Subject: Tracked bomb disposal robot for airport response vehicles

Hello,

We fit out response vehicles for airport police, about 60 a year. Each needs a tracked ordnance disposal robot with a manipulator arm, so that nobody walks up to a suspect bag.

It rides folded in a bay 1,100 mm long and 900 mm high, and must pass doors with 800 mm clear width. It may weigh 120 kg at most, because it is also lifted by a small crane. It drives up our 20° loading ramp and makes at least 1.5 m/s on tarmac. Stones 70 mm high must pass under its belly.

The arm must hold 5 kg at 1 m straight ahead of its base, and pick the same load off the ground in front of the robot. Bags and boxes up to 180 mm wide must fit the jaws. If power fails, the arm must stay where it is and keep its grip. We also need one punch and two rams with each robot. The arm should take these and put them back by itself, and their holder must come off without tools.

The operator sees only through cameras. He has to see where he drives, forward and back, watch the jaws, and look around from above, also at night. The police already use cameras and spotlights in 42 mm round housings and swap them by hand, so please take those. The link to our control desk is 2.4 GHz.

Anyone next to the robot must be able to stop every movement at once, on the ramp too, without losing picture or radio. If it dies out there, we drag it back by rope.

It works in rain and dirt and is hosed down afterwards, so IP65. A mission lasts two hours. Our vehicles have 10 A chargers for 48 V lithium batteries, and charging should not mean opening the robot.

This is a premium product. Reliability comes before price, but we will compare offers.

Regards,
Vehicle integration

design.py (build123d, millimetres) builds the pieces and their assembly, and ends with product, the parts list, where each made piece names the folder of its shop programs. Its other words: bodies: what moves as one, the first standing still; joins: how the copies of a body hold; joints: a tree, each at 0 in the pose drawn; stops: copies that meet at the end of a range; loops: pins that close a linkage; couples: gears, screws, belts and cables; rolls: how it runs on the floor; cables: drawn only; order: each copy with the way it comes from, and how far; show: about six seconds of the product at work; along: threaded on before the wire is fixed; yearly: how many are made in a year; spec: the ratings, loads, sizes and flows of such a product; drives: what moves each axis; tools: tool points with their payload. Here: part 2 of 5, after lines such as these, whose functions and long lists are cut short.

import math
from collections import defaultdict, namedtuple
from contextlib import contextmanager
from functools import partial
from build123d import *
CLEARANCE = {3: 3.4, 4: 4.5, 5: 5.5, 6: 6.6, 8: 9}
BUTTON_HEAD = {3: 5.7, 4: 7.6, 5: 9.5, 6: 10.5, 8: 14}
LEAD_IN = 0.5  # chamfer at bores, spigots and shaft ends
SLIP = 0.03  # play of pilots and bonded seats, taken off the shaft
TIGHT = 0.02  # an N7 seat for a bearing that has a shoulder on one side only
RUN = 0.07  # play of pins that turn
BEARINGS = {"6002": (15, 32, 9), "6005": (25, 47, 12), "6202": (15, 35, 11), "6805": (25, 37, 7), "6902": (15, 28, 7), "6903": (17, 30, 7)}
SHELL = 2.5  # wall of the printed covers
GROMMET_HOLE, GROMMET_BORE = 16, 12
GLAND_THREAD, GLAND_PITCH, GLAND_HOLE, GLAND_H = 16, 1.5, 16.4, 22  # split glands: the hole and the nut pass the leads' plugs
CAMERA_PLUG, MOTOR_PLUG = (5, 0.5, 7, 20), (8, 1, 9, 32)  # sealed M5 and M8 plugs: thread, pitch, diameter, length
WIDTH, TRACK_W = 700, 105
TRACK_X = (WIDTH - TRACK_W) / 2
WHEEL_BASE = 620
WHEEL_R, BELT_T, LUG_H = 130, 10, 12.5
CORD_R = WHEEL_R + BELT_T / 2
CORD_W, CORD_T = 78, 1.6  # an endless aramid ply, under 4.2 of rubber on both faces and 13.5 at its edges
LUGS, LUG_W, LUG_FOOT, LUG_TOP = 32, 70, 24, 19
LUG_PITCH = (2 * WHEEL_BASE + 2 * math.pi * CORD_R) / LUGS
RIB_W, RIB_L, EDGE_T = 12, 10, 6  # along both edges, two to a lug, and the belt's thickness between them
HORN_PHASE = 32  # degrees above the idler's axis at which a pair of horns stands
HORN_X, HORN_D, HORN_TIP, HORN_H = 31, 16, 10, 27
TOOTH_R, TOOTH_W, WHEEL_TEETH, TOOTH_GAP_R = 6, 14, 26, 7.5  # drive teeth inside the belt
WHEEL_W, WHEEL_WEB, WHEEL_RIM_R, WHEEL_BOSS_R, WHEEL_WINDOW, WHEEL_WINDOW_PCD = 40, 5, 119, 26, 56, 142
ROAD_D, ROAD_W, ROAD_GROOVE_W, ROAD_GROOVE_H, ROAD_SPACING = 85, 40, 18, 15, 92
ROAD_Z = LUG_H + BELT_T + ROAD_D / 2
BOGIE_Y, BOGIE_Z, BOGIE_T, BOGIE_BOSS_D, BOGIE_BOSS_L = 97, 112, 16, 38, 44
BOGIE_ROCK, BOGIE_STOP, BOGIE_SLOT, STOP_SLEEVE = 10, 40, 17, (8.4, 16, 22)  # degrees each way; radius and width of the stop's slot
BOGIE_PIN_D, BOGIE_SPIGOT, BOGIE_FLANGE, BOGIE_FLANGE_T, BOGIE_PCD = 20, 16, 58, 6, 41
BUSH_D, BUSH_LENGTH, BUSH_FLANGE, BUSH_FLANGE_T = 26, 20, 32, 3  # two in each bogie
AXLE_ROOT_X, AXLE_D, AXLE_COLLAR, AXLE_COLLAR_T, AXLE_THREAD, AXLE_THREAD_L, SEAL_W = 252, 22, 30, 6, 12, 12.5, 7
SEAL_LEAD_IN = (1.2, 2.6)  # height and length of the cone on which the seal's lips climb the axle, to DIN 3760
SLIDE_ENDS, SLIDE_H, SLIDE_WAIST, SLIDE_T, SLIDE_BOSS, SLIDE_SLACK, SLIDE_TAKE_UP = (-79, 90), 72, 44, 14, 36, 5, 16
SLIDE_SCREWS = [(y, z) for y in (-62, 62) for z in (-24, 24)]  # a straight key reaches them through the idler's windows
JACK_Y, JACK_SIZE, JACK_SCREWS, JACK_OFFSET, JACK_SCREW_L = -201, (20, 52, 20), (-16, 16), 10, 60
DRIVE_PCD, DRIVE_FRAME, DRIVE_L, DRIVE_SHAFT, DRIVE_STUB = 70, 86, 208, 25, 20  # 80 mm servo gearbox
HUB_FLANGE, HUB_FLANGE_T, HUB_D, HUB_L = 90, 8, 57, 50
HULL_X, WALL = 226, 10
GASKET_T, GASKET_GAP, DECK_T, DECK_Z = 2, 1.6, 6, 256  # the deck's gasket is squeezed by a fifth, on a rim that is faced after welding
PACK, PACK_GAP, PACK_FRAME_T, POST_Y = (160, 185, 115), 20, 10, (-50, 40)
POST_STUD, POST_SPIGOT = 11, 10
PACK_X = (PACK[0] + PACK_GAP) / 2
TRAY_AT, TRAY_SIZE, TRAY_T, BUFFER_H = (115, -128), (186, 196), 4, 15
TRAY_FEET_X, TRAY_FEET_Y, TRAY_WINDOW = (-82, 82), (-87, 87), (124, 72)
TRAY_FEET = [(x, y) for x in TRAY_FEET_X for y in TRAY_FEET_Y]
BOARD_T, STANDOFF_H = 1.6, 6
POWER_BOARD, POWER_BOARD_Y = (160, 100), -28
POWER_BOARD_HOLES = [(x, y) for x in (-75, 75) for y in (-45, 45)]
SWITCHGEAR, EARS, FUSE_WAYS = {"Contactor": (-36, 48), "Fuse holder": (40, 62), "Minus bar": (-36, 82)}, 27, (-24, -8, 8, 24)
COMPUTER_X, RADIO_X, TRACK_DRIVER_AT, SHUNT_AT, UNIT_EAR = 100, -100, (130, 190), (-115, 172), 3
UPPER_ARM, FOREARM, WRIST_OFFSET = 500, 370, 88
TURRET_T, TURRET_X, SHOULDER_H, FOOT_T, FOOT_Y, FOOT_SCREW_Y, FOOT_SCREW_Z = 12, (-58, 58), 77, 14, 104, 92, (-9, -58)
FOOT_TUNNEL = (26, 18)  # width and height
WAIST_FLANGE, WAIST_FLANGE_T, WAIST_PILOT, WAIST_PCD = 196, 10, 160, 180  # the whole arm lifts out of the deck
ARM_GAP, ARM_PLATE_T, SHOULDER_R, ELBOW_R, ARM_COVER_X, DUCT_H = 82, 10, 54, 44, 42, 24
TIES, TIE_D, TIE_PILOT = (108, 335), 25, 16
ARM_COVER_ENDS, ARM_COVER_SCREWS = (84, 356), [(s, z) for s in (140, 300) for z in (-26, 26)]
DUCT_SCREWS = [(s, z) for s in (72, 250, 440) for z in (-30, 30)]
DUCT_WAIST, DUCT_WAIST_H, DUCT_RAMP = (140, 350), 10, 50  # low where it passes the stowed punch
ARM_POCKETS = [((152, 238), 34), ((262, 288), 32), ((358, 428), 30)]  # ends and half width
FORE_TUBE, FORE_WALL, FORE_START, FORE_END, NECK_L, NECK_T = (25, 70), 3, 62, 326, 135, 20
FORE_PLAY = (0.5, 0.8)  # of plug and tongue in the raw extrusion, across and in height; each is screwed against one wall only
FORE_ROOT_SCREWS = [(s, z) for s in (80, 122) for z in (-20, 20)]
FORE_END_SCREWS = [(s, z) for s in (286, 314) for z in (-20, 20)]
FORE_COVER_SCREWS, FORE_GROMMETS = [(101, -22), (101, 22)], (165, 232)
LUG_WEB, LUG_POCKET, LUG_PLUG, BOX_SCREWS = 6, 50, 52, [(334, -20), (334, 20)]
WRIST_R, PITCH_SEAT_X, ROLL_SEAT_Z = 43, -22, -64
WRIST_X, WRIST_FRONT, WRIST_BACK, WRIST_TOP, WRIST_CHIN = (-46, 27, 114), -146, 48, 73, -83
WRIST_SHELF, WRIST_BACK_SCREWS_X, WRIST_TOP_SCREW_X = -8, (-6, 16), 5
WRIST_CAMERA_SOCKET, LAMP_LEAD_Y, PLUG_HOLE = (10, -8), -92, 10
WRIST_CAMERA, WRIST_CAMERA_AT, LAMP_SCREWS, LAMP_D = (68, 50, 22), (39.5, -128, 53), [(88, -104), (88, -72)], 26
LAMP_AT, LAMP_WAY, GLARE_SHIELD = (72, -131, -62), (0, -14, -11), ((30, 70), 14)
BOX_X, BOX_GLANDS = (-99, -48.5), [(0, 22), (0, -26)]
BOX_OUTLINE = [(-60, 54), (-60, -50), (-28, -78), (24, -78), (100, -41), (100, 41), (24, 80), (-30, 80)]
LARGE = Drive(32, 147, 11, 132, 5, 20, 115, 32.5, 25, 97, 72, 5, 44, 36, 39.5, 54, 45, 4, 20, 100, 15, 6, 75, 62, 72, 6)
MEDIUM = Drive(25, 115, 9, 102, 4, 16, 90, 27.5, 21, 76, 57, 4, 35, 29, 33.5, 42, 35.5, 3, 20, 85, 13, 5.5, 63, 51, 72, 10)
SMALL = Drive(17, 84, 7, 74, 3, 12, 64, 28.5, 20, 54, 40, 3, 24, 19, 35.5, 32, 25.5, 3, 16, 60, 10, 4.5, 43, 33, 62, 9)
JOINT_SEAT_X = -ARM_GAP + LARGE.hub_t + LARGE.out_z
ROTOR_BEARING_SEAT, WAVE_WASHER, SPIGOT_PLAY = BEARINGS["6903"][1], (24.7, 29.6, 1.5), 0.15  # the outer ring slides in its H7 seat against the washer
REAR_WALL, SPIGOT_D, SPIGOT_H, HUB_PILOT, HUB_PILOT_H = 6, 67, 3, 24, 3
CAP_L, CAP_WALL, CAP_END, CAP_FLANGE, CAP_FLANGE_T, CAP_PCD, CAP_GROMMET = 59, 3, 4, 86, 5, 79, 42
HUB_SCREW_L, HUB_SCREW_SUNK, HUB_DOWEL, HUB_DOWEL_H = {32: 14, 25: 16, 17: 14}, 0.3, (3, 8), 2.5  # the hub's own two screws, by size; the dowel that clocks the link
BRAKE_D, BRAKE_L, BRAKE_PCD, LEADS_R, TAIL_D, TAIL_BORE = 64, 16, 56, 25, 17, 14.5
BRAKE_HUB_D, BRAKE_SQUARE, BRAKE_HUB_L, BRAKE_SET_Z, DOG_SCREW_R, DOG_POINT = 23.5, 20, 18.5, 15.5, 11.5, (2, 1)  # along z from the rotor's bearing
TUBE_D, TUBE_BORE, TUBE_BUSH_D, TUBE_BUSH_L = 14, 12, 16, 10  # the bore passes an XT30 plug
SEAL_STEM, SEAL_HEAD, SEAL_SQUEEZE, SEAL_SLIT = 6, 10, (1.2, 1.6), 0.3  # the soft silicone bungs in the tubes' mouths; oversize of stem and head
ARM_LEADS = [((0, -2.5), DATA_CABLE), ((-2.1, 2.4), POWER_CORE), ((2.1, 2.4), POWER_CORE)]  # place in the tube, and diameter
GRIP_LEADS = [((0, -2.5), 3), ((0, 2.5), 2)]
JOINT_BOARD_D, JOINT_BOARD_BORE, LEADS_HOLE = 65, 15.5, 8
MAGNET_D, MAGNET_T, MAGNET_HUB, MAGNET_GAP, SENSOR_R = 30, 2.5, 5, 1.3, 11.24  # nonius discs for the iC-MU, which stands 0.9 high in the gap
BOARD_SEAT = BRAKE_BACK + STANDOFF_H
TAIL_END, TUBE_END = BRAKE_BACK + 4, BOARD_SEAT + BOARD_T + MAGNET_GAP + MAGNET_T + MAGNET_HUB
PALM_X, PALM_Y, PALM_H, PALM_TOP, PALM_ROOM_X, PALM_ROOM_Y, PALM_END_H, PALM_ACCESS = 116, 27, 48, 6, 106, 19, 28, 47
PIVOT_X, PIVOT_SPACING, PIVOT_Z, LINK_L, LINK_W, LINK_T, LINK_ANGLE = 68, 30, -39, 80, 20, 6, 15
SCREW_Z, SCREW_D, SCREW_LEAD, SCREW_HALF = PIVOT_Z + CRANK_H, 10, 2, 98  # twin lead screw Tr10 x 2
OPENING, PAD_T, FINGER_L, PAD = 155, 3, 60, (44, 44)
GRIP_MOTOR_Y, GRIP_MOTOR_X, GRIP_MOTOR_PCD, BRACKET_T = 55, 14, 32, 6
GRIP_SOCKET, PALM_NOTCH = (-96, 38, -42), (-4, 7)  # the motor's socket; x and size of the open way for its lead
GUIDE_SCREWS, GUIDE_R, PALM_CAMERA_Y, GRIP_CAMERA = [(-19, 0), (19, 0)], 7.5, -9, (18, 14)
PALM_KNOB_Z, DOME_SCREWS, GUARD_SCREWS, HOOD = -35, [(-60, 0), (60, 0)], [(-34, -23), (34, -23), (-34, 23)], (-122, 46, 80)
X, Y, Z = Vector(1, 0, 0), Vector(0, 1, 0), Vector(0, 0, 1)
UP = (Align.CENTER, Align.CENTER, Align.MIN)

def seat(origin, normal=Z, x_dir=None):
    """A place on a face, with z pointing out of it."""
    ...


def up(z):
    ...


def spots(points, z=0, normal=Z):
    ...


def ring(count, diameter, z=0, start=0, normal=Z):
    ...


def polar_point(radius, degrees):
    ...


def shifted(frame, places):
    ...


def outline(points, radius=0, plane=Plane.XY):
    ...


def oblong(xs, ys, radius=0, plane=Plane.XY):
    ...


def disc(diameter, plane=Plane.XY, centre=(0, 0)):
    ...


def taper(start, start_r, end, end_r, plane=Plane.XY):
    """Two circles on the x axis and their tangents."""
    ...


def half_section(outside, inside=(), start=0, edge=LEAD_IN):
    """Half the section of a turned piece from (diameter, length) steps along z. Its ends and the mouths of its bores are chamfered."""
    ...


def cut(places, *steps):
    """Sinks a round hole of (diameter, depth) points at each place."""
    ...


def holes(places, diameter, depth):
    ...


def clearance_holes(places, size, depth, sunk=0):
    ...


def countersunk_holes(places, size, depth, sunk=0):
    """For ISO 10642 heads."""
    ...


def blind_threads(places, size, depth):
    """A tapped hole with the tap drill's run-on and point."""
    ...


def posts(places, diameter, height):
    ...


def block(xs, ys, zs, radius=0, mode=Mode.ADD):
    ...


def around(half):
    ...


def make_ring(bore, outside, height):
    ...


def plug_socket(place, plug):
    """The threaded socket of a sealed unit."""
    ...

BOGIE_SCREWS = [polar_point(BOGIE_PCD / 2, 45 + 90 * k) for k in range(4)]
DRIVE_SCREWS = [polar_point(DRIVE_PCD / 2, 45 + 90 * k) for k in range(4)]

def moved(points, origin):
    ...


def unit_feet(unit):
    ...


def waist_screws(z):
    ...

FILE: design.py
def make_aerial_cap():
    with BuildPart() as cap:
        posts([Pos(0, 0, 62)], 32, 44)
        fillet(cap.edges().group_by(Axis.Z)[-1], 6)
    return cap.part


def make_panel_nut(size, thickness):
    with BuildPart() as nut:
        with BuildSketch():
            RegularPolygon(0.5 * size + 2.5, 6, major_radius=False)
            Circle(size / 2, mode=Mode.SUBTRACT)
        extrude(amount=thickness)
    return nut.part


# ---------------------------------------------------------------- supply and controls
def make_pack_frame():
    with BuildPart() as frame:
        block(around(PACK_X + PACK[0] / 2 + 12), around(PACK[1] / 2 + 12), (0, PACK_FRAME_T), 12)
        with BuildSketch():
            with Locations((-PACK_X, 0), (PACK_X, 0)):
                RectangleRounded(PACK[0] + 0.6, PACK[1] + 0.6, 8)
        extrude(amount=PACK_FRAME_T, mode=Mode.SUBTRACT)
        holes(spots([(0, y) for y in POST_Y], PACK_FRAME_T), POST_SPIGOT + 0.2, PACK_FRAME_T)
    return frame.part


def make_pack_post():
    """Its spigot passes through the frame and is tightened on the rib, so that no plastic carries the clamp's pull."""
    high = PACK[2] - 0.5
    with BuildPart() as post:
        revolve(half_section([(6, POST_STUD - 2), (4.6, 2), (POST_SPIGOT, PACK_FRAME_T), (14, high - PACK_FRAME_T)], start=-POST_STUD), Axis.Z)
        blind_threads([up(high)], 6, 16)
        holes([seat((7, 0, high - 30), X)], 4.5, 14)  # for a tommy bar
    return post.part


def make_pack_clamp():
    """Its rear bar lands on the socket of a pack that lies the wrong way round; the posts let it go on one way only."""
    with BuildPart() as clamp:
        extrude(outline([(-40, -70), (40, -70), (40, 64), (PACK_X + 14, 64), (PACK_X + 14, 84), (-PACK_X - 14, 84), (-PACK_X - 14, 64), (-40, 64)], 8), 3)
        clearance_holes(spots([(0, y) for y in POST_Y], 3), 6, 3)
    return clamp.part


def make_battery_pack():
    with BuildPart() as pack:
        block(around(PACK[0] / 2), around(PACK[1] / 2), (0, PACK[2]), 8)
        chamfer(pack.edges().group_by(Axis.Z)[0], 3)
        block(around(12), (-84, -70), (PACK[2], PACK[2] + 10), 2)  # keyed power socket
        block(around(8), around(45), (PACK[2], PACK[2] + 22), 3)  # handle
        block(around(8), around(36), (PACK[2], PACK[2] + 15), mode=Mode.SUBTRACT)
    return pack.part


def make_power_tray():
    with BuildPart() as tray:
        block(around(TRAY_SIZE[0] / 2), around(TRAY_SIZE[1] / 2), (0, TRAY_T), 6)
        block(around(TRAY_WINDOW[0] / 2), [POWER_BOARD_Y + y for y in around(TRAY_WINDOW[1] / 2)], (0, TRAY_T), 10, Mode.SUBTRACT)
        clearance_holes(spots(TRAY_FEET, TRAY_T), 5, TRAY_T)
        holes(spots(moved(POWER_BOARD_HOLES, (0, POWER_BOARD_Y)), TRAY_T), 3, TRAY_T)
        holes(spots([(x + ear, y) for x, y in SWITCHGEAR.values() for ear in around(EARS)], TRAY_T), 4, TRAY_T)
    return tray.part


def make_buffer():
    with BuildPart() as buffer:
        Cylinder(8, BUFFER_H, align=UP)
        posts([up(-10)], 5, 10)
        holes([up(BUFFER_H)], 5, 7)
    return buffer.part


def make_power_board():
    with BuildPart() as board:
        block(around(POWER_BOARD[0] / 2), around(POWER_BOARD[1] / 2), (0, BOARD_T))
        holes(spots(POWER_BOARD_HOLES, BOARD_T), 3.2, BOARD_T)
    return board.part


def make_contactor():
    with BuildPart() as contactor:
        block(around(EARS + 6), around(10), (0, 4), 6)
        Cylinder(20, 50, align=UP)
        posts(spots([(x, y) for x in around(9) for y in around(8)], 50), 5, 10)
        clearance_holes(spots([(x, 0) for x in around(EARS)], 4), 4, 4)
    return contactor.part


def make_minus_bar():
    with BuildPart() as holder:
        block(around(EARS + 6), around(10), (0, 4), 6)
        block(around(21), around(12), (0, 24), 3)
        posts(spots([(-15, 0), (15, 0)], 24), 5, 6)
        clearance_holes(spots([(x, 0) for x in around(EARS)], 4), 4, 4)
    return holder.part


def make_fuse_holder():
    """Each way has a stud on the right; two studs on the left stand on the bar that joins them."""
    with BuildPart() as holder:
        block(around(EARS + 6), around(10), (0, 4), 6)
        block(around(21), around(FUSE_WAYS[-1] + 8), (0, 24), 3)
        posts(spots([(15, y) for y in FUSE_WAYS] + [(-15, y) for y in FUSE_WAYS[1:3]], 24), 5, 6)
        clearance_holes(spots([(x, 0) for x in around(EARS)], 4), 4, 4)
    return holder.part


def make_unit(unit):
    with BuildPart() as case:
        block(around(unit.length / 2 + 11), around(unit.width / 2), (0, UNIT_EAR), 3)
        block(around(unit.length / 2), around(unit.width / 2), (UNIT_EAR, unit.height - 6))
        with Locations(*[(0, y * (unit.width - 2) / 12, unit.height - 6) for y in range(-6, 1)]):
            Box(unit.length, 2, 6, align=UP)  # fins
        with Locations(*[(x * unit.length / 3, unit.width / 4, unit.height - 6) for x in (-1, 0, 1)]):
            Box(unit.length / 4, 10, 6, align=UP)  # keyed sockets
        clearance_holes(spots(unit_feet(unit), UNIT_EAR), 4, UNIT_EAR)
    return case.part


def make_panel_fitting(size, head, behind):
    with BuildPart() as fitting:
        revolve(half_section([(size, behind), (size + 6, 3), (size, head)], start=-behind), Axis.Z)
    return fitting.part


def make_stop_body():
    with BuildPart() as body:
        revolve(half_section([(18, 30), (22, 16), (29.5, 11), (14, 9)], start=-46), Axis.Z)
    return body.part


def make_stop_head():
    with BuildPart() as head:
        posts([Pos(0, 0, 20)], 40, 16)
        fillet(head.edges().group_by(Axis.Z)[-1], 9)
    return head.part


# ================================================================ tracks; drawn in xy with the rear toward +x
def along_track(pitches):
    """A place on the belt's inner face, so many lug pitches on from the first pair of horns, with z outward."""
    half_turn = math.pi * CORD_R
    laps, s = divmod(math.radians(90 - HORN_PHASE) * CORD_R + pitches * LUG_PITCH, half_turn + WHEEL_BASE)
    angle = 90 + math.degrees(min(s, half_turn) / CORD_R)
    x, y = polar_point(WHEEL_R, angle)
    return Rot(0, 0, 180 * laps) * seat((x - WHEEL_BASE / 2 + max(s - half_turn, 0), y, 0), polar_point(1, angle), Z)


HORNS = [along_track(k) * Pos(x, 0, 0) for k in range(0, LUGS, 2) for x in around(HORN_X)]
TOOTH_PHASE = 180 - HORN_PHASE


def track_section(inner, outer):
    with BuildSketch() as loop:
        SlotCenterToCenter(WHEEL_BASE, 2 * outer)
        SlotCenterToCenter(WHEEL_BASE, 2 * inner, mode=Mode.SUBTRACT)
    return loop.sketch


def track_carcass():
    with BuildPart() as lug:
        extrude(outline([(-LUG_FOOT / 2, BELT_T - 1), (LUG_FOOT / 2, BELT_T - 1), (LUG_TOP / 2, BELT_T + LUG_H), (-LUG_TOP / 2, BELT_T + LUG_H)], plane=Plane.YZ), LUG_W / 2, both=True)
    with BuildPart() as tooth_and_ribs:
        extrude(disc(2 * TOOTH_R, Plane.YZ), TOOTH_W / 2, both=True)
        for x in (-TRACK_W / 2, TRACK_W / 2 - RIB_L):
            extrude(outline([(-RIB_W / 2 - 1, BELT_T / 2), (RIB_W / 2 + 1, BELT_T / 2), (RIB_W / 2 - 1, BELT_T + 1), (1 - RIB_W / 2, BELT_T + 1)], plane=Plane.YZ.offset(x)), RIB_L)
    with BuildPart() as belt:
        extrude(track_section(WHEEL_R, WHEEL_R + EDGE_T), TRACK_W / 2, both=True)
        extrude(track_section(WHEEL_R, WHEEL_R + BELT_T), TRACK_W / 2 - RIB_L, both=True)
        with Locations(*[along_track(k / 2) for k in range(2 * LUGS)]):
            add(tooth_and_ribs.part)
        extrude(track_section(WHEEL_R + BELT_T, WHEEL_R + 2 * BELT_T), TRACK_W / 2, both=True, mode=Mode.SUBTRACT)
        with Locations(*[along_track(k + 0.5) for k in range(LUGS)]):
            add(lug.part)
    return belt.part


def make_track_cord():
    with BuildPart() as band:
        extrude(track_section(CORD_R - CORD_T / 2, CORD_R + CORD_T / 2), CORD_W / 2, both=True)
        bolt_holes()
    return band.part


def bolt_holes():
    holes([horn * Pos(0, 0, BELT_T + 1) for horn in HORNS], CLEARANCE[6], BELT_T + 2)


def solid_track():
    with BuildPart() as track:
        add(track_carcass())
        bolt_holes()
    return track.part


def make_track():
    """Moulded over its ply, which carries the pull and keeps the teeth at their pitch."""
    with BuildPart() as track:
        add(solid_track())
        extrude(track_section(CORD_R - CORD_T / 2, CORD_R + CORD_T / 2), CORD_W / 2, both=True, mode=Mode.SUBTRACT)
    return track.part


def make_guide_horn():
    with BuildPart() as horn:
        revolve(outline([(0, 0), (HORN_D / 2, 0), (HORN_D / 2, 12), (HORN_TIP / 2, HORN_H), (0, HORN_H)], plane=Plane.XZ), Axis.Z)
        blind_threads([seat((0, 0, 0), -Z)], 6, 14)
    return horn.part


def toothed_wheel():
    with BuildSketch() as face:
        Circle(WHEEL_R)
        with PolarLocations(WHEEL_R - 1, WHEEL_TEETH):
            Circle(TOOTH_GAP_R, mode=Mode.SUBTRACT)
        with PolarLocations(WHEEL_WINDOW_PCD / 2, 6):
            Circle(WHEEL_WINDOW / 2, mode=Mode.SUBTRACT)
    extrude(face.sketch, WHEEL_W / 2, both=True)
    for low, high in ((-WHEEL_W / 2, -WHEEL_WEB / 2), (WHEEL_WEB / 2, WHEEL_W / 2)):
        revolve(oblong((WHEEL_BOSS_R, WHEEL_RIM_R), (low, high), plane=Plane.XZ), Axis.Z, mode=Mode.SUBTRACT)


def make_sprocket():
    with BuildPart() as wheel:
        toothed_wheel()
        r = DRIVE_SHAFT + 2 * LEAD_IN
        cut([Pos(0, 0, WHEEL_W / 2)], (DRIVE_SHAFT, 0), (DRIVE_SHAFT, WHEEL_W - LEAD_IN), (r, WHEEL_W))
        block((0, DRIVE_SHAFT / 2 + 3.3), around(4), around(WHEEL_W / 2), mode=Mode.SUBTRACT)  # keyway DIN 6885, 8 wide
    return wheel.part


def bearing_bore(width):
    """From outside: the seat of the hub cap, the groove of a DIN 472 circlip, two 6202 against a shoulder, and the seat of the lip seal."""
    _, outside, wide = BEARINGS["6202"]
    bore, top = outside - TIGHT, width / 2 - wide
    cut([up(width / 2)], (bore + 2 * LEAD_IN, 0), (bore, LEAD_IN), (bore, top - 1.6), (37, top - 1.6), (37, top), (bore, top), (bore, top + 2 * wide), (28, top + 2 * wide),
        (28, width - SEAL_W), (bore, width - SEAL_W), (bore, width - LEAD_IN), (bore + 2 * LEAD_IN, width))


def make_idler():
    with BuildPart() as wheel:
        toothed_wheel()
        bearing_bore(WHEEL_W)
    return wheel.part


def make_road_wheel():
    rim = (ROAD_W - ROAD_GROOVE_W) / 2
    with BuildPart() as wheel:
        revolve(half_section([(ROAD_D, rim), (ROAD_D - 2 * ROAD_GROOVE_H, ROAD_GROOVE_W), (ROAD_D, rim)], start=-ROAD_W / 2, edge=1.5), Axis.Z)
        bearing_bore(ROAD_W)
    return wheel.part


AXLE_REACH = TRACK_X - AXLE_ROOT_X


def make_wheel_axle():
    bore, _, wide = BEARINGS["6202"]
    with BuildPart() as axle:
        revolve(half_section([(AXLE_THREAD, AXLE_THREAD_L), (9.4, 3), (AXLE_COLLAR, AXLE_COLLAR_T), (AXLE_D, AXLE_REACH - wide - AXLE_COLLAR_T), (bore, 2 * wide), (14.3, 1.1), (bore - SLIP, 2.9)], start=-AXLE_THREAD_L - 3, edge=0.8), Axis.Z)
        (rise, run), r, shoulder = SEAL_LEAD_IN, AXLE_D / 2, AXLE_REACH - wide
        revolve(outline([(r - rise, shoulder), (r, shoulder), (r, shoulder - run)], plane=Plane.XZ), Axis.Z, mode=Mode.SUBTRACT)
        holes([seat((AXLE_D / 2, 0, 14), X)], 6.5, AXLE_D)  # for a tommy bar
    return axle.part


def make_bogie():
    drop, half, crown = ROAD_Z - BOGIE_Z, ROAD_SPACING / 2, BOGIE_STOP + BOGIE_SLOT / 2 + 7
    sweep_angle = BOGIE_ROCK - math.degrees((BOGIE_SLOT - STOP_SLEEVE[1]) / 2 / BOGIE_STOP)
    with BuildPart() as bogie:
        extrude(outline([(-half - 28, drop - 15), (half + 28, drop - 15), (22, 8), (22, crown), (-22, crown), (-22, 8)], 12), BOGIE_T)
        posts([Pos()], BOGIE_BOSS_D, BOGIE_BOSS_L)
        holes([up(BOGIE_BOSS_L)], BUSH_D, BOGIE_BOSS_L)
        with BuildSketch():
            with BuildLine(mode=Mode.PRIVATE):
                arc = CenterArc((0, 0), BOGIE_STOP, 90 - sweep_angle, 2 * sweep_angle)
            SlotArc(arc, BOGIE_SLOT)
        extrude(amount=BOGIE_T, mode=Mode.SUBTRACT)
        holes(spots([(x, drop) for x in around(half)], BOGIE_T), AXLE_THREAD, BOGIE_T)
    return bogie.part


BOGIE_X = AXLE_ROOT_X - BOGIE_T
BOGIE_SHOULDER, BOGIE_PIN_L = BOGIE_X - HULL_X - BUSH_FLANGE_T - 0.1, BOGIE_X - HULL_X + BOGIE_BOSS_L + BUSH_FLANGE_T + 0.1  # from the hull's side


def make_bogie_bush():
    with BuildPart() as bush:
        revolve(half_section([(BUSH_FLANGE, BUSH_FLANGE_T), (BUSH_D, BUSH_LENGTH - BUSH_FLANGE_T)], [(BOGIE_PIN_D, BUSH_LENGTH)], -BUSH_FLANGE_T, 0), Axis.Z)
    return bush.part


def make_bogie_pin():
    """The spigot in the hull's side takes the wheels' load, the flange their overhang."""
    steps = [(BOGIE_SPIGOT - SLIP, WALL - 2), (BOGIE_FLANGE, BOGIE_FLANGE_T), (BUSH_D, BOGIE_SHOULDER - BOGIE_FLANGE_T), (BOGIE_PIN_D - RUN, BOGIE_PIN_L - BOGIE_SHOULDER)]
    with BuildPart() as pin:
        revolve(half_section(steps, start=2 - WALL), Axis.Z)
        countersunk_holes(spots(BOGIE_SCREWS, BOGIE_FLANGE_T), 6, BOGIE_FLANGE_T)
        blind_threads([up(BOGIE_PIN_L)], 8, 20)
    return pin.part


def make_idler_slide():
    (front, rear), travel = SLIDE_ENDS, SLIDE_SLACK + SLIDE_TAKE_UP
    edge = [(front, SLIDE_H / 2), (front + 46, SLIDE_H / 2), (front + 60, SLIDE_WAIST / 2), (rear - 60, SLIDE_WAIST / 2), (rear - 46, SLIDE_H / 2), (rear, SLIDE_H / 2)]
    with BuildPart() as slide:
        with BuildSketch():
            add(outline([(y, -z) for y, z in edge] + edge[::-1], 10))
            with Locations(*moved(SLIDE_SCREWS, (travel / 2 - SLIDE_SLACK, 0))):
                SlotCenterToCenter(travel, CLEARANCE[8], mode=Mode.SUBTRACT)
        extrude(amount=SLIDE_T)
        posts([Pos()], SLIDE_BOSS, AXLE_ROOT_X - HULL_X)
        holes([up(AXLE_ROOT_X - HULL_X)], AXLE_THREAD, AXLE_ROOT_X - HULL_X)
    return slide.part


def make_jack_block():
    long, high, thick = JACK_SIZE
    with BuildPart() as jack:
        block(around(long / 2), around(high / 2), (0, thick), 2)
        clearance_holes(spots([(0, z) for z in JACK_SCREWS], thick), 6, thick)
        holes([seat((long / 2, 0, JACK_OFFSET), X)], 8, long)
    return jack.part


# ---------------------------------------------------------------- track drive; z runs outward from the hull's side
DRIVE_PILOT, DRIVE_BEARINGS, SLEEVE_L = 2.5, (5.5, 28.5), 11
SPROCKET_Z = TRACK_X - HULL_X
DRIVE_KEYS = ((6, 6, 25, -27, DRIVE_STUB / 2 - 3.5), (8, 7, 25, SPROCKET_Z - 2, DRIVE_SHAFT / 2 - 4))  # width, height, length, middle, floor


def make_drive_hub():
    """Its shoulder and a DIN 472 circlip hold the bearings with 0.25 of end float; the gearbox's pilot stays clear of both."""
    _, outside, wide = BEARINGS["6005"]
    first, floor = DRIVE_BEARINGS[0], DRIVE_BEARINGS[1] + wide
    bore = [(outside, first - 2), (49.5, 2), (outside, floor - first), (40, HUB_L - SEAL_W - floor), (outside, SEAL_W)]
    with BuildPart() as hub:
        revolve(half_section([(HUB_FLANGE, HUB_FLANGE_T), (HUB_D, HUB_L - HUB_FLANGE_T)], bore), Axis.Z)
        clearance_holes(spots(DRIVE_SCREWS, HUB_FLANGE_T), 6, HUB_FLANGE_T)
    return hub.part


def make_drive_shaft():
    inner, seat_end, end = DRIVE_BEARINGS[0], DRIVE_BEARINGS[1] + BEARINGS["6005"][2], SPROCKET_Z + WHEEL_W / 2 - 1
    with BuildPart() as shaft:
        revolve(half_section([(DRIVE_STUB - SLIP, 43.5), (30, inner + 0.5), (DRIVE_SHAFT, seat_end - inner), (DRIVE_SHAFT - SLIP, end - seat_end)], start=-44), Axis.Z)
        for width, _, length, middle, floor in DRIVE_KEYS:
            with BuildSketch(Plane((floor, 0, middle), Z, X)):
                SlotOverall(length, width)
            extrude(amount=10, mode=Mode.SUBTRACT)
        blind_threads([Pos(0, 0, end)], 8, 18)
    return shaft.part


def make_seal_sleeve():
    """One spaces the bearings; the seal runs on the other."""
    with BuildPart() as sleeve:
        revolve(half_section([(30, SLEEVE_L)], [(DRIVE_SHAFT + SLIP, SLEEVE_L)]), Axis.Z)
    return sleeve.part


def make_end_washer():
    with BuildPart() as washer:
        revolve(half_section([(40, 5)], [(8.4, 5)], edge=1), Axis.Z)
    return washer.part


def make_track_gearmotor():
    with BuildPart() as case:
        block(around(DRIVE_FRAME / 2), around(DRIVE_FRAME / 2), (-WALL - 16, -WALL), 8)
        revolve(half_section([(70, 22), (80, 30), (78, 2), (80, 60), (78, 18), (80, DRIVE_L - 132), (BEARINGS["6005"][1] - SLIP, WALL + DRIVE_PILOT)], start=-WALL - DRIVE_L), Axis.Z)  # encoder, brake, motor, gearbox, pilot
        block(around(DRIVE_FRAME / 2), around(DRIVE_FRAME / 2), (-150, -100), 12)
        block((-54, -40), around(14), (-146, -112), 3)  # keyed sockets
        holes([up(DRIVE_PILOT)], 36.4, 50)
        holes(spots(DRIVE_SCREWS, -WALL), 6, 14)
    return case.part


def make_track_gearmotor_output():
    with BuildPart() as sleeve:
        revolve(half_section([(36, 46)], [(DRIVE_STUB, 46)], -47), Axis.Z)
        block((0, DRIVE_STUB / 2 + 2.8), around(3), (-47, 0), mode=Mode.SUBTRACT)
    return sleeve.part


# ================================================================ joint drives; the reducer's flange seats on z = 0 and its output looks up
def flange_screws(d, z=0):
    return ring(12, d.pcd, z, 15)


def output_screws(d, z):
    return ring(12, d.out_pcd, z, 15)


def hub_screws(d, z):
    """Two of the output's twelve threads hold the hub, with or without a link on it."""
    return output_screws(d, z)[::6]


def link_screws(d, z):
    return [place for k, place in enumerate(output_screws(d, z)) if k % 6]


def hub_dowel(d, z):
    return Pos(0, d.out_pcd / 2, z)


def input_screws(d, z):
    return ring(6, d.in_pcd, z, normal=-Z)


def brake_screws(z):
    return ring(3, BRAKE_PCD, z, 60, -Z)


def board_screws(z):
    return ring(3, BRAKE_PCD, z, 90, -Z)


def cap_screws(z):
    return ring(6, CAP_PCD, z, 30, -Z)


def stack_z(d):
    """The rear face of the motor's stack."""
    return -d.in_z - 2 - d.stack


def rotor_seat_z(d):
    """Where the heads of the rotor shaft's screws bear."""
    return 4 - d.in_z - d.in_screw_l


def make_reducer_housing(d):
    with BuildPart() as case:
        revolve(half_section([(d.body - SLIP, d.depth), (d.flange, d.flange_t), (d.body, d.out_z - 1 - d.flange_t)], [(d.shaft + 0.9, d.depth + 2), (d.out_d + 0.9, d.out_z - 3)], -d.depth), Axis.Z)
        clearance_holes(flange_screws(d, d.flange_t), d.screw, d.flange_t)
    return case.part


def make_reducer_output(d):
    with BuildPart() as output:
        revolve(half_section([(d.out_d - SLIP, d.out_z - 2.3)], [(d.shaft + 0.9, d.out_z - 2.3)], 2.3, 0.3), Axis.Z)
        holes(output_screws(d, d.out_z), d.out_screw, 2 * d.out_screw)
    return output.part


def make_reducer_input(d):
    collar = d.in_z - d.depth - 0.4
    with BuildPart() as shaft:
        revolve(half_section([(d.in_d - SLIP, collar), (d.shaft, d.in_z + d.out_z + 1 - collar)], [(d.bore, d.in_z + d.out_z + 1)], -d.in_z, 0.3), Axis.Z)
        holes(input_screws(d, -d.in_z), d.in_screw, 4.8)
    return shaft.part


def make_stator(d):
    with BuildPart() as stack:
        with BuildSketch():
            Circle(d.motor / 2 - SLIP / 2)
            Circle(d.gap_d / 2, mode=Mode.SUBTRACT)
            with PolarLocations(d.gap_d / 2, 18):
                Rectangle(3, 1.5, mode=Mode.SUBTRACT)  # mouths of the slots
        extrude(amount=d.stack)
    return stack.part


def make_end_winding(d):
    return make_ring(d.gap_d + 3, d.motor - 5.5, d.winding)


def make_rotor(d):
    return make_ring(d.rotor, d.gap_d - 1.2, d.stack)


def rotor_bearing_z(d):
    """The rear face of the rotor's bearing."""
    return REAR_WALL - d.length - BEARINGS["6903"][2] + WAVE_WASHER[2]


def tube_bush_z(d):
    return rotor_bearing_z(d) + BEARINGS["6903"][2] + 1


def brake_hub_screws(radius):
    return [seat((s * radius, 0, -BRAKE_SET_Z), s * X) for s in (-1, 1)]


def make_rotor_shaft(d):
    bore, _, wide = BEARINGS["6903"]
    end, shoulder = -d.length - TAIL_END, rotor_bearing_z(d) + wide
    steps = [(TAIL_D - SLIP, rotor_bearing_z(d) - end), (bore, wide), (19.5, rotor_seat_z(d) - shoulder), (d.rotor - SLIP, -d.in_z - 2 - rotor_seat_z(d)), (d.rotor + 4, 4.5)]
    with BuildPart() as shaft:
        revolve(half_section(steps, [(TAIL_BORE, tube_bush_z(d) - end), (TUBE_BUSH_D, -d.in_z - tube_bush_z(d)), (d.in_d, 2.5)], end, 0.3), Axis.Z)
        clearance_holes(input_screws(d, rotor_seat_z(d)), d.in_screw, d.in_screw_l - 4)
        holes(shifted(up(rotor_bearing_z(d)), brake_hub_screws(TAIL_D / 2)), DOG_POINT[0], 2)
    return shaft.part


def joint_room(d, frame=Pos()):
    """What every joint housing holds: pilot of the reducer, seats of stator and bearing, and the threads for flange, brake and cap."""
    posts([frame * Pos(0, 0, -d.length - SPIGOT_H)], SPIGOT_D - SPIGOT_PLAY, SPIGOT_H)
    floor, bearing, wide = d.length - REAR_WALL, ROTOR_BEARING_SEAT, BEARINGS["6903"][2]
    cut([frame], (d.body + 2 * LEAD_IN, 0), (d.body, LEAD_IN), (d.body, d.depth + 1), (d.motor + 2 * LEAD_IN, d.depth + 1), (d.motor, d.depth + 1 + LEAD_IN), (d.motor, -stack_z(d)), (d.motor - 3, -stack_z(d)), (d.motor - 3, floor),
        (bearing + 2 * LEAD_IN, floor), (bearing, floor + LEAD_IN), (bearing, floor + wide), (24, floor + wide), (24, d.length + SPIGOT_H))
    blind_threads(shifted(frame, flange_screws(d)), d.screw, d.screw_l - d.flange_t + 1.5)
    blind_threads(shifted(frame, brake_screws(-d.length - SPIGOT_H)), 3, 6)
    if d is SMALL:
        blind_threads(shifted(frame, cap_screws(-d.length)), 3, 6.5)
    else:
        holes(shifted(frame, cap_screws(-d.length)), 3, REAR_WALL)
    holes([frame * seat((LEADS_R, 0, -d.length - SPIGOT_H), -Z)], 6.5, REAR_WALL + SPIGOT_H)  # for the motor's leads

def make_brake_body():
    with BuildPart() as body:
        revolve(half_section([(BRAKE_D, BRAKE_L)], [(26, 9), (47, 4), (26, 3)], -BRAKE_L), Axis.Z)
        block((LEADS_R - 1, BRAKE_D), around(4), (-BRAKE_L, 0), mode=Mode.SUBTRACT)  # way for the leads
        holes(spots([(LEADS_R + 0.5, 0)]), 7, BRAKE_L)
        clearance_holes(brake_screws(-BRAKE_L), 3, BRAKE_L, 1)
        holes(board_screws(-BRAKE_L), 3, 7)
    return body.part


def brake_square(play=0):
    with BuildSketch() as square:
        Circle(BRAKE_HUB_D / 2 + play)
        Rectangle(BRAKE_SQUARE + play, BRAKE_SQUARE + play, rotation=45, mode=Mode.INTERSECT)
    return square.sketch


def make_brake_disc():
    with BuildPart() as rotor:
        posts([up(-7)], 42, 4)
        extrude(brake_square(0.1), -BRAKE_L, mode=Mode.SUBTRACT)
    return rotor.part


def make_brake_hub():
    """The disc floats on its hardened square. It is bonded on the shaft against the bearing, and two dog points enter the shaft's wall."""
    with BuildPart() as hub:
        extrude(brake_square(), -BRAKE_HUB_L)
        revolve(oblong((BRAKE_SQUARE / 2, BRAKE_HUB_D), (-2, 0), plane=Plane.XZ), Axis.Z, mode=Mode.SUBTRACT)  # touches the inner ring only
        holes([Pos()], TAIL_D, BRAKE_HUB_L)
        holes(brake_hub_screws(BRAKE_HUB_D / 2), 3, 4)
    return hub.part


def make_joint_board():
    """Its parts look toward the cap, along its own +z."""
    with BuildPart() as board:
        with BuildSketch():
            Circle(JOINT_BOARD_D / 2)
            Circle(JOINT_BOARD_BORE / 2, mode=Mode.SUBTRACT)
        extrude(amount=BOARD_T)
        holes(ring(3, BRAKE_PCD, BOARD_T, -90), 3.2, BOARD_T)
        holes(spots([(LEADS_R, 0)], BOARD_T), LEADS_HOLE, BOARD_T)
    return board.part


MAGNET_SCREW = seat(((TUBE_D - SLIP) / 2 + 4, 0, -MAGNET_HUB / 2), X)


def make_rotor_magnet():
    """Seats on the end of the rotor shaft. The poles of both discs are 1.28 wide, so that under 0.1 % of their field reaches the board's other side."""
    lip = BOARD_SEAT - MAGNET_GAP - TAIL_END
    with BuildPart() as magnet:
        revolve(half_section([(MAGNET_D, MAGNET_T)], [(TAIL_D, MAGNET_T - lip), (TAIL_BORE + 0.5, lip)], lip - MAGNET_T, 0), Axis.Z)
    return magnet.part


def make_output_magnet():
    """Its set screw lets it come off the tube, and the board after it."""
    with BuildPart() as magnet:
        revolve(half_section([(MAGNET_D, MAGNET_T), (TUBE_D + 8, MAGNET_HUB)], [(TUBE_D, MAGNET_T + MAGNET_HUB)], -MAGNET_T - MAGNET_HUB, 0), Axis.Z)
        holes([MAGNET_SCREW], 3, 5)
    return magnet.part


def make_output_hub(d):
    with BuildPart() as hub:
        revolve(half_section([(d.out_d + 4, d.hub_t + 0.8), (HUB_PILOT - SLIP, HUB_PILOT_H)], [(d.out_d, 0.8), (d.shaft + 3, 2), (TUBE_D, d.hub_t - 2 + HUB_PILOT_H)], -0.8), Axis.Z)
        clearance_holes(link_screws(d, d.hub_t), d.out_screw, d.hub_t)
        countersunk_holes(hub_screws(d, d.hub_t), d.out_screw, d.hub_t, HUB_SCREW_SUNK)
        holes([hub_dowel(d, d.hub_t)], HUB_DOWEL[0], d.hub_t)
    return hub.part


def make_lead_seal(leads, head=0):
    """A bung, slit to each hole so that it goes round finished leads. Its stem shuts the cable tube under z = 0; its head fills the link's bore, so that no water stands there."""
    with BuildPart() as seal:
        revolve(half_section([(TUBE_BORE + SEAL_SQUEEZE[0], SEAL_STEM)] + [(HUB_PILOT + SEAL_SQUEEZE[1], head)] * bool(head), start=-SEAL_STEM, edge=0.8), Axis.Z)
        for (x, y), diameter in leads:
            holes([Pos(x, y, head)], diameter, head + SEAL_STEM)
            with Locations(seat((x, y, -SEAL_STEM), Z, (x, y, 0))):
                Box(HUB_PILOT, SEAL_SLIT, head + SEAL_STEM, align=(Align.MIN, Align.CENTER, Align.MIN), mode=Mode.SUBTRACT)
    return seal.part


make_arm_lead_seal, make_grip_lead_seal = partial(make_lead_seal, ARM_LEADS, SEAL_HEAD), partial(make_lead_seal, GRIP_LEADS)


def tube_length(d):
    return d.out_z + d.hub_t + HUB_PILOT_H + d.length + TUBE_END


def make_cable_tube(d):
    with BuildPart() as tube:
        revolve(half_section([(TUBE_D - SLIP, tube_length(d))], [(TUBE_BORE, tube_length(d))], edge=0.3), Axis.Z)
    return tube.part


def make_joint_cap(trunnion=False, drain=False):
    """Open at z = 0; the step at its mouth squeezes an O-ring."""
    bore, _, wide = BEARINGS["6805"]
    with BuildPart() as cap:
        outside = [(CAP_FLANGE, CAP_FLANGE_T), (SPIGOT_D + 2 * CAP_WALL, CAP_L - CAP_FLANGE_T)] + [(28, 2), (bore, wide - 0.5)] * trunnion
        revolve(half_section(outside), Axis.Z)
        cut([seat((0, 0, 0), -Z)], (SPIGOT_D + 4, 0), (SPIGOT_D + 4, 1.2), (SPIGOT_D, 1.2), (SPIGOT_D, CAP_L - CAP_END))
        clearance_holes(ring(6, CAP_PCD, CAP_FLANGE_T, 30), 3, CAP_FLANGE_T)
        holes([seat((SPIGOT_D / 2 + CAP_WALL, 0, CAP_GROMMET), X)], GROMMET_HOLE, 2 * CAP_WALL)
        if drain:  # the waist's cap hangs like a cup, inside the hull
            holes(ring(2, SPIGOT_D - 10, CAP_L, 90), 4.5, CAP_END)
    return cap.part


make_bearing_cap, make_waist_cap = partial(make_joint_cap, trunnion=True), partial(make_joint_cap, drain=True)


def link_seat(d, place, thickness, sunk=0):
    """Where a link is screwed to an output hub. The place lies on the face that bears on the hub, with z into the link."""
    cut([place * Rot(180, 0, 0)], (HUB_PILOT + 2 * LEAD_IN, 0), (HUB_PILOT, LEAD_IN), (HUB_PILOT, thickness))
    clearance_holes(shifted(place, link_screws(d, thickness)), d.out_screw, thickness, sunk)
    holes([place * hub_dowel(d, thickness)], HUB_DOWEL[0] + 0.1, thickness)


def lug_outline(radius, length, half_width):
    """A round boss with a tongue along +x, blended in."""
    with BuildSketch() as shape:
        Circle(radius)
        with Locations((length / 2, 0)):
            Rectangle(length, 2 * half_width)
        fillet(shape.vertices().filter_by(lambda v: abs(v.Y) > 1), 12)
    return shape.sketch


def d_outline(radius, length, plane=Plane.XY):
    with BuildSketch(plane) as shape:
        Circle(radius)
        Rectangle(length, 2 * radius, align=(Align.MIN, Align.CENTER))
    return shape.sketch


# ================================================================ arm
def make_waist_housing():
    d, top = LARGE, DECK_T + WAIST_FLANGE_T
    with BuildPart() as housing:
        revolve(half_section([(d.motor + 10, 34), (d.body + 9, 20), (d.flange, 18 - DECK_T), (WAIST_PILOT, 2 * DECK_T), (WAIST_FLANGE, WAIST_FLANGE_T)], start=-d.length), Axis.Z)
        holes([Pos(0, 0, top)], d.flange + 1, top)
        joint_room(d)
        clearance_holes(waist_screws(top), 6, WAIST_FLANGE_T)
    return housing.part


FOOT_SCREWS = [(JOINT_SEAT_X - z, y) for z in FOOT_SCREW_Z for y in around(FOOT_SCREW_Y)]


def make_turret_plate():
    with BuildPart() as plate:
        left, right = TURRET_X
        extrude(outline([(left, -FOOT_Y), (25, -FOOT_Y), (right, -40), (right, 40), (25, FOOT_Y), (left, FOOT_Y)], 8), TURRET_T)
        link_seat(LARGE, Pos(), TURRET_T, 5.5)
        holes(spots(FOOT_SCREWS, TURRET_T), 8, TURRET_T)
    return plate.part


def shoulder_outline(radius, z):
    with BuildSketch(Plane.XY.offset(z)) as shape:
        Circle(radius)
        Rectangle(SHOULDER_H, 2 * radius, align=(Align.MIN, Align.CENTER))
        with Locations((SHOULDER_H - FOOT_T / 2, 0)):
            Rectangle(FOOT_T, 2 * FOOT_Y)
        fillet(shape.vertices().filter_by(lambda v: abs(v.X - SHOULDER_H + FOOT_T) < 0.1 and abs(v.Y) < FOOT_Y - 1), 10.5)
    return shape.sketch


def make_shoulder_housing():
    """Its foot lies toward +x."""
    d = LARGE
    with BuildPart() as housing:
        extrude(shoulder_outline(d.pcd / 2 + 5, 0), -18)
        extrude(shoulder_outline(d.body / 2 + 4.5, -18), 18 - d.length)
        joint_room(d)
        clearance_holes([seat((SHOULDER_H - FOOT_T, y, z), -X) for z in FOOT_SCREW_Z for y in around(FOOT_SCREW_Y)], 8, FOOT_T)
        with BuildSketch(Plane((SHOULDER_H, 0, -d.length), Z, X)):  # way for the cables from the waist
            SlotCenterToCenter(2 * (d.length + JOINT_SEAT_X), FOOT_TUNNEL[0])
        extrude(amount=-FOOT_TUNNEL[1], mode=Mode.SUBTRACT)
    return housing.part


def arm_plate():
    """The shoulder is at the origin, the elbow along +x; z = 0 is the face toward the middle of the arm."""
    extrude(taper(0, SHOULDER_R, UPPER_ARM, ELBOW_R), ARM_PLATE_T)
    for ends, half in ARM_POCKETS:
        block(ends, around(half), (0, ARM_PLATE_T - 3), 12, Mode.SUBTRACT)
    cut(spots([(s, 0) for s in TIES], 0, -Z), (TIE_PILOT, 0), (TIE_PILOT, 4), (CLEARANCE[8], 4), (CLEARANCE[8], ARM_PLATE_T))
    holes(spots(ARM_COVER_SCREWS, ARM_PLATE_T), 4, ARM_PLATE_T)


def make_drive_plate():
    with BuildPart() as plate:
        arm_plate()
        link_seat(LARGE, Pos(), ARM_PLATE_T)
        link_seat(MEDIUM, Pos(UPPER_ARM, 0, 0), ARM_PLATE_T)
        holes(spots(DUCT_SCREWS, ARM_PLATE_T), 4, ARM_PLATE_T)
    return plate.part


def make_bearing_plate():
    _, outside, wide = BEARINGS["6805"]
    with BuildPart() as plate:
        arm_plate()
        cut(spots([(0, 0), (UPPER_ARM, 0)], 0, -Z), (outside + 2 * LEAD_IN, 0), (outside, LEAD_IN), (outside, wide), (32, wide), (32, wide + 1))
    return plate.part


def make_arm_tie():
    with BuildPart() as tie:
        revolve(half_section([(TIE_PILOT - SLIP, 3.5), (TIE_D, 2 * ARM_GAP), (TIE_PILOT - SLIP, 3.5)], start=-ARM_GAP - 3.5), Axis.Z)
        blind_threads([seat((0, 0, s * (ARM_GAP + 3.5)), s * Z) for s in (-1, 1)], 8, 22)
    return tie.part


def arm_cover_section(inset, z):
    start, end = ARM_COVER_ENDS
    return outline([(start + inset, inset - 48), (end - inset, inset - 42), (end - inset, 42 - inset), (start + inset, 48 - inset)], 14, Plane.XY.offset(z))


def screw_towers(places, size, height, web=3):
    """Hollow posts that take a cover's screws down to the face that it sits on."""
    posts(places, BUTTON_HEAD[size] + 6, height)
    cut([place * Pos(0, 0, height + 30) for place in places], (BUTTON_HEAD[size] + 1.5, 0), (BUTTON_HEAD[size] + 1.5, height + 30 - web), (CLEARANCE[size], height + 30 - web), (CLEARANCE[size], height + 30))


def make_arm_cover():
    high = ARM_GAP - ARM_COVER_X
    with BuildPart() as cover:
        loft([arm_cover_section(0, 0), arm_cover_section(0, high - 7), arm_cover_section(6, high)], ruled=True)
        loft([arm_cover_section(SHELL, 0), arm_cover_section(SHELL, high - 8), arm_cover_section(SHELL + 4.8, high - SHELL)], ruled=True, mode=Mode.SUBTRACT)
        screw_towers(spots(ARM_COVER_SCREWS), 4, high)
        holes(spots([(s, 0) for s in TIES], high), TIE_D + 1, 2 * SHELL)
    return cover.part


def duct_section(inset, z):
    return taper(0, SHOULDER_R - 1 - inset, UPPER_ARM, ELBOW_R - 1 - inset, Plane.XY.offset(z))


def duct_waist(inset):
    (start, end), high = DUCT_WAIST, DUCT_H + 1 - inset
    section = outline([(start - DUCT_RAMP, high), (start, DUCT_WAIST_H - inset), (end, DUCT_WAIST_H - inset), (end + DUCT_RAMP, high)], plane=Plane.XZ)
    extrude(section, SHOULDER_R, both=True, mode=Mode.SUBTRACT)


def make_cable_duct():
    with BuildPart() as duct:
        loft([duct_section(0, 0), duct_section(0, 9), duct_section(5, DUCT_H)], ruled=True)
        duct_waist(0)
        with BuildPart(mode=Mode.SUBTRACT):
            loft([duct_section(SHELL, 0), duct_section(SHELL, 9), duct_section(SHELL + 4.2, DUCT_H - SHELL)], ruled=True)
            duct_waist(SHELL)
        for s, z in DUCT_SCREWS:
            screw_towers(spots([(s, z)]), 4, DUCT_WAIST_H if DUCT_WAIST[0] < s < DUCT_WAIST[1] else DUCT_H)
    return duct.part


def make_elbow_housing():
    """Its neck lies along +x."""
    d = MEDIUM
    with BuildPart() as housing:
        extrude(lug_outline(d.flange / 2, NECK_L, FORE_TUBE[1] / 2), -NECK_T)
        posts([Pos(0, 0, -d.length)], d.body + 8, d.length - NECK_T)
        joint_room(d)
        holes(spots(FORE_ROOT_SCREWS), 6, NECK_T)
        blind_threads(spots(FORE_COVER_SCREWS, -NECK_T, -Z), 4, 9)
    return housing.part


# The forearm's pieces are drawn as the elbow housing is: along +x, with z = 0 on the tube's inner side.
FORE_ROOM = (FORE_TUBE[0] - 2 * FORE_WALL, FORE_TUBE[1] - 2 * FORE_WALL)
PLUG_T, PLUG_W = (room - play for room, play in zip(FORE_ROOM, FORE_PLAY))


def make_forearm_tube():
    thick, high = FORE_TUBE
    with BuildPart() as tube:
        block((FORE_START, FORE_END), around(high / 2), (0, thick))
        block((FORE_START, FORE_END), around(FORE_ROOM[1] / 2), (FORE_WALL, thick - FORE_WALL), mode=Mode.SUBTRACT)
        clearance_holes(spots(FORE_ROOT_SCREWS, FORE_WALL) + spots(FORE_END_SCREWS, thick), 6, FORE_WALL)
        holes(spots(FORE_ROOT_SCREWS, thick), BUTTON_HEAD[6] + 1, FORE_WALL)
        holes([seat((FORE_GROMMETS[0], 0, 0), -Z), Pos(FORE_GROMMETS[1], 0, thick)], GROMMET_HOLE, FORE_WALL)
    return tube.part


def make_forearm_plug():
    """The screws' heads pass the tube's outer wall and bear on it; it clamps the inner wall to the elbow's neck."""
    with BuildPart() as plug:
        block((FORE_START + 1, NECK_L), around(PLUG_W / 2), (0, PLUG_T), 3)
        clearance_holes(spots(FORE_ROOT_SCREWS, PLUG_T), 6, PLUG_T)
        holes(spots([(101, 0)], PLUG_T), 30, PLUG_T)
    return plug.part


def make_wrist_lug():
    half, thick = PLUG_W / 2, FORE_TUBE[0]
    with BuildPart() as lug:
        extrude(d_outline(half, FOREARM - FORE_END + LUG_PLUG, Plane((FOREARM, 0, 0), -X, Z)), thick)
        fillet(lug.edges().filter_by(Axis.Z).group_by(Axis.X)[0], 3)
        for low, high in ((0, thick - FORE_WALL - PLUG_T), (thick - FORE_WALL, thick)):
            block((0, FORE_END), around(half + 1), (low, high), mode=Mode.SUBTRACT)
        holes(spots([(FOREARM, 0)], thick), LUG_POCKET, thick - LUG_WEB)
        link_seat(SMALL, Pos(FOREARM, 0, 0), LUG_WEB)
        holes(spots(FORE_END_SCREWS, thick), 6, thick)
        blind_threads(spots(BOX_SCREWS, thick), 4, 9)
    return lug.part


def fore_cover_section(inset, z, end, half):
    return outline([(30, inset - half), (end - inset, inset - half + 3), (end - inset, half - 3 - inset), (30, half - inset)], 8, Plane.XY.offset(z))


def make_forearm_cover():
    rows = [(-0.5, 196, 41), (-40, 190, 41), (-100, 140, 39), (-126, 84, 33)]  # z, far end, half width
    with BuildPart() as cover:
        loft([fore_cover_section(0, *row) for row in rows], ruled=True)
        loft([fore_cover_section(SHELL + 0.5 * k, z + SHELL * (k == 3), end, half) for k, (z, end, half) in enumerate(rows)], ruled=True, mode=Mode.SUBTRACT)
        with BuildPart(mode=Mode.PRIVATE) as room:
            loft([fore_cover_section(0, *row) for row in rows], ruled=True)
        with BuildPart() as towers:
            screw_towers(spots(FORE_COVER_SCREWS, -NECK_T, -Z), 4, 110)
            add(room.part, mode=Mode.INTERSECT)
        holes(spots(FORE_COVER_SCREWS, -140, -Z), BUTTON_HEAD[4] + 1.5, 140 - NECK_T - 3)
        cut([Pos()], (MEDIUM.flange + 12, 0), (MEDIUM.flange + 12, NECK_T + 1), (MEDIUM.body + 10, NECK_T + 1), (MEDIUM.body + 10, MEDIUM.length + 10), (88, MEDIUM.length + 10), (88, 140))
    return cover.part


# ---------------------------------------------------------------- wrist, about the pitch axis in the arm's plane
PITCH_FRAME = seat((PITCH_SEAT_X, 0, 0), -X, -Y)
ROLL_FRAME = seat((0, -WRIST_OFFSET, ROLL_SEAT_Z), -Z, X)
WRIST_COVER_SCREWS = [seat((x, WRIST_R, 0), Y) for x in WRIST_BACK_SCREWS_X] + [Pos(WRIST_TOP_SCREW_X, 0, WRIST_R)]
WRIST_CAMERA_SEAT = seat(WRIST_CAMERA_AT, -Y, X)
WRIST_CAMERA_SCREWS = [(-27, 18), (27, -18)]


def make_wrist_housing():
    with BuildPart() as housing:
        extrude(d_outline(WRIST_R, WRIST_OFFSET / 2, Plane(PITCH_FRAME)), -SMALL.length)
        extrude(d_outline(WRIST_R, WRIST_OFFSET / 2, Plane(ROLL_FRAME * Rot(0, 0, -90))), -SMALL.length)
        joint_room(SMALL, PITCH_FRAME)
        joint_room(SMALL, ROLL_FRAME)
        blind_threads(WRIST_COVER_SCREWS, 4, 6.5)
    return housing.part


def wrist_shape(inset, below):
    """The cover's body, or with an inset the room in it."""
    left, middle, right = WRIST_X
    front, back, top = WRIST_FRONT + inset, WRIST_BACK - inset, WRIST_TOP - inset
    crown = [(back, -40 - below), (back, 45 - inset / 2), (22 - inset / 2, top), (front + 6, top), (front, top - 6)]
    with BuildPart() as shape:
        chin = [(front, -51), (front + 11 + below / 3, WRIST_CHIN - below), (-62, WRIST_CHIN - below), (-46, -40 - below)]
        extrude(outline(crown + chin, plane=Plane.YZ.offset(left + inset)), middle - left - 2 * inset, dir=X)
        shelf = WRIST_SHELF + inset
        extrude(outline([*[(y, min(z, top - 8)) for y, z in crown[:3]], (front + 6, top - 8), (front, top - 14), (front, shelf), (-48 + inset, shelf), (-48 + inset, -40 - below)], plane=Plane.YZ.offset(middle - inset)), right - middle)
        extrude(outline([(left - 1, front - 1), (left + inset + 13, front - 1), (left - 1, front + 22 + inset)], plane=Plane.XY.offset(-100)), 200, mode=Mode.SUBTRACT)
    return shape.part


def roll_clearance(top):
    extrude(d_outline(WRIST_R + 0.5, WRIST_OFFSET / 2 + 1, Plane((0, -WRIST_OFFSET, -100), Y, Z)), 100 + top, mode=Mode.SUBTRACT)


def insert_bosses(places):
    """Behind a face, for heat-set inserts M4."""
    posts([place * Pos(0, 0, -9) for place in places], 10, 9)
    holes(places, 5, 9)


def make_wrist_cover():
    wide, high, deep = WRIST_CAMERA
    x, y, z = WRIST_CAMERA_AT
    with BuildPart() as cover:
        add(wrist_shape(0, 0))
        add(wrist_shape(SHELL, 5), mode=Mode.SUBTRACT)
        roll_clearance(0)
        extrude(oblong(around(wide / 2 + 4), around(high / 2 + 4), 4, Plane(WRIST_CAMERA_SEAT).offset(-SHELL)), deep + SHELL + 3)  # hood
        extrude(oblong(around(wide / 2 + 0.5), around(high / 2 + 0.5), 2, Plane(WRIST_CAMERA_SEAT)), deep + 3, mode=Mode.SUBTRACT)
        insert_bosses(shifted(WRIST_CAMERA_SEAT, spots(WRIST_CAMERA_SCREWS)) + spots(LAMP_SCREWS, WRIST_SHELF, -Z))
        holes([WRIST_CAMERA_SEAT * Pos(*WRIST_CAMERA_SOCKET)], PLUG_HOLE, SHELL)
        extrude(d_outline(SMALL.out_d / 2 + 4, 100, Plane((WRIST_X[0] - 1, 0, 0), -Z, X)), SHELL + 2, mode=Mode.SUBTRACT)  # slot for the pitch hub
        screw_towers(WRIST_COVER_SCREWS[:2], 4, WRIST_BACK - WRIST_R)
        screw_towers(WRIST_COVER_SCREWS[2:], 4, WRIST_TOP - WRIST_R)
        holes(spots([(LAMP_AT[0], LAMP_LEAD_Y)], WRIST_SHELF + SHELL), PLUG_HOLE, SHELL)
    return cover.part


def lamp_shape(inset):
    with BuildPart() as shape:
        extrude(outline([(-142 + inset, WRIST_SHELF), (-142 + inset, -48 + inset / 2), (-120 + inset / 2, -76 + inset), (-62, -76 + inset), (-50 - inset, -60), (-50 - inset, WRIST_SHELF)], plane=Plane.YZ), 120)
        extrude(outline([(28 + inset, 0), (28 + inset, -80), (96 - inset, -80), (113 - inset, -20), (113 - inset, 0)], plane=Plane.XZ), 150, mode=Mode.INTERSECT)
    return shape.part


def make_lamp_housing():
    with BuildPart() as housing:
        add(lamp_shape(0))
        (left, right), top, back = *GLARE_SHIELD, WRIST_FRONT - 0.5
        shield = [(back + 6, WRIST_SHELF - 12), (back + 6, WRIST_SHELF - 0.5), (back, WRIST_SHELF - 0.5), (back, top), (back - SHELL, top), (back - SHELL, WRIST_SHELF - 4)]
        extrude(outline(shield, plane=Plane.YZ.offset(left)), right - left, dir=X)  # keeps the lamp's glare off the camera
        add(lamp_shape(SHELL), mode=Mode.SUBTRACT)
        screw_towers(spots(LAMP_SCREWS, WRIST_SHELF, -Z), 4, 68)
        roll_clearance(0)
        holes([seat(LAMP_AT, LAMP_WAY) * Pos(0, 0, 1)], LAMP_D + 0.3, 6)
    return housing.part


LAMP_BACK, WRIST_CAMERA_BACK = seat((0, 0, -16), -Z), seat((*WRIST_CAMERA_SOCKET, 0), -Z)


def make_work_lamp():
    with BuildPart() as lamp:
        revolve(half_section([(LAMP_D, 16), (LAMP_D + 4, 2)], start=-16), Axis.Z)
        plug_socket(LAMP_BACK, CAMERA_PLUG)
    return lamp.part


def make_wrist_camera():
    wide, high, deep = WRIST_CAMERA
    with BuildPart() as camera:
        block(around(wide / 2), around(high / 2), (0, deep), 2)
        holes(spots([(-6, 0)], deep), 22, 2)
        holes(spots(WRIST_LEDS, deep), 8, 2)
        clearance_holes(spots(WRIST_CAMERA_SCREWS, deep), 4, deep, 4.5)
        plug_socket(WRIST_CAMERA_BACK, CAMERA_PLUG)
    return camera.part


WRIST_LEDS = [(x, y) for x in (-25, 15) for y in (-9, 7)]


def make_wrist_box():
    """Drawn about the pitch axis: x toward the elbow, y up, z across the arm."""
    left, right = BOX_X
    with BuildPart() as box:
        extrude(outline(BOX_OUTLINE, 5, Plane.XY.offset(left)), right - left)
        chamfer(box.edges().group_by(Axis.Z)[0], 3)
        with BuildSketch(Plane.XY.offset(left + SHELL + 0.5)):
            Polygon(*BOX_OUTLINE, align=None)
            offset(amount=-SHELL - 0.5)
        extrude(amount=right - left - 2 * SHELL, mode=Mode.SUBTRACT)
        block((FOREARM - FORE_END, 110), around(FORE_TUBE[1] / 2 + 0.6), (JOINT_SEAT_X - FORE_TUBE[0] - 4.5, right), mode=Mode.SUBTRACT)
        extrude(d_outline(SMALL.out_d / 2 + 3, 110, Plane.XY.offset(right)), -SHELL, mode=Mode.SUBTRACT)
        face = JOINT_SEAT_X - FORE_TUBE[0]
        screw_towers(spots([(FOREARM - s, z) for s, z in BOX_SCREWS], face, -Z), 4, face - left)
        holes(spots(BOX_GLANDS, left, -Z), GLAND_HOLE, SHELL + 1)
    return box.part


# ================================================================ gripper
PIVOTS = (PIVOT_X, PIVOT_X + PIVOT_SPACING)
LINK_DX, LINK_DZ = polar_point(LINK_L, LINK_ANGLE - 90)
PAD_X = OPENING / 2 - PIVOT_X - LINK_DX  # from the finger's inner pivot
GRIP_MOTOR_SEAT = seat((GRIP_MOTOR_X, GRIP_MOTOR_Y, SCREW_Z), X, Y)
GRIP_MOTOR_SOCKET, GRIP_CAMERA_BACK = GRIP_MOTOR_SEAT.inverse() * seat(GRIP_SOCKET, X, Y), seat((0, 0, 0), -Z, X)
PALM_KNOB, GRIP_CAMERA_SEAT = seat((0, -PALM_Y, PALM_KNOB_Z), -Y), seat((0, PALM_CAMERA_Y, GRIP_CAMERA[1] - PALM_H), -Z)
GRIP_MOTOR_SCREWS = [polar_point(GRIP_MOTOR_PCD / 2, 90 * k - 45) for k in range(4)]
PALM_SCREWS = [place for place in output_screws(SMALL, PALM_TOP) if abs(place.position.Y) > SCREW_D]  # the lead screw hides four of the twelve
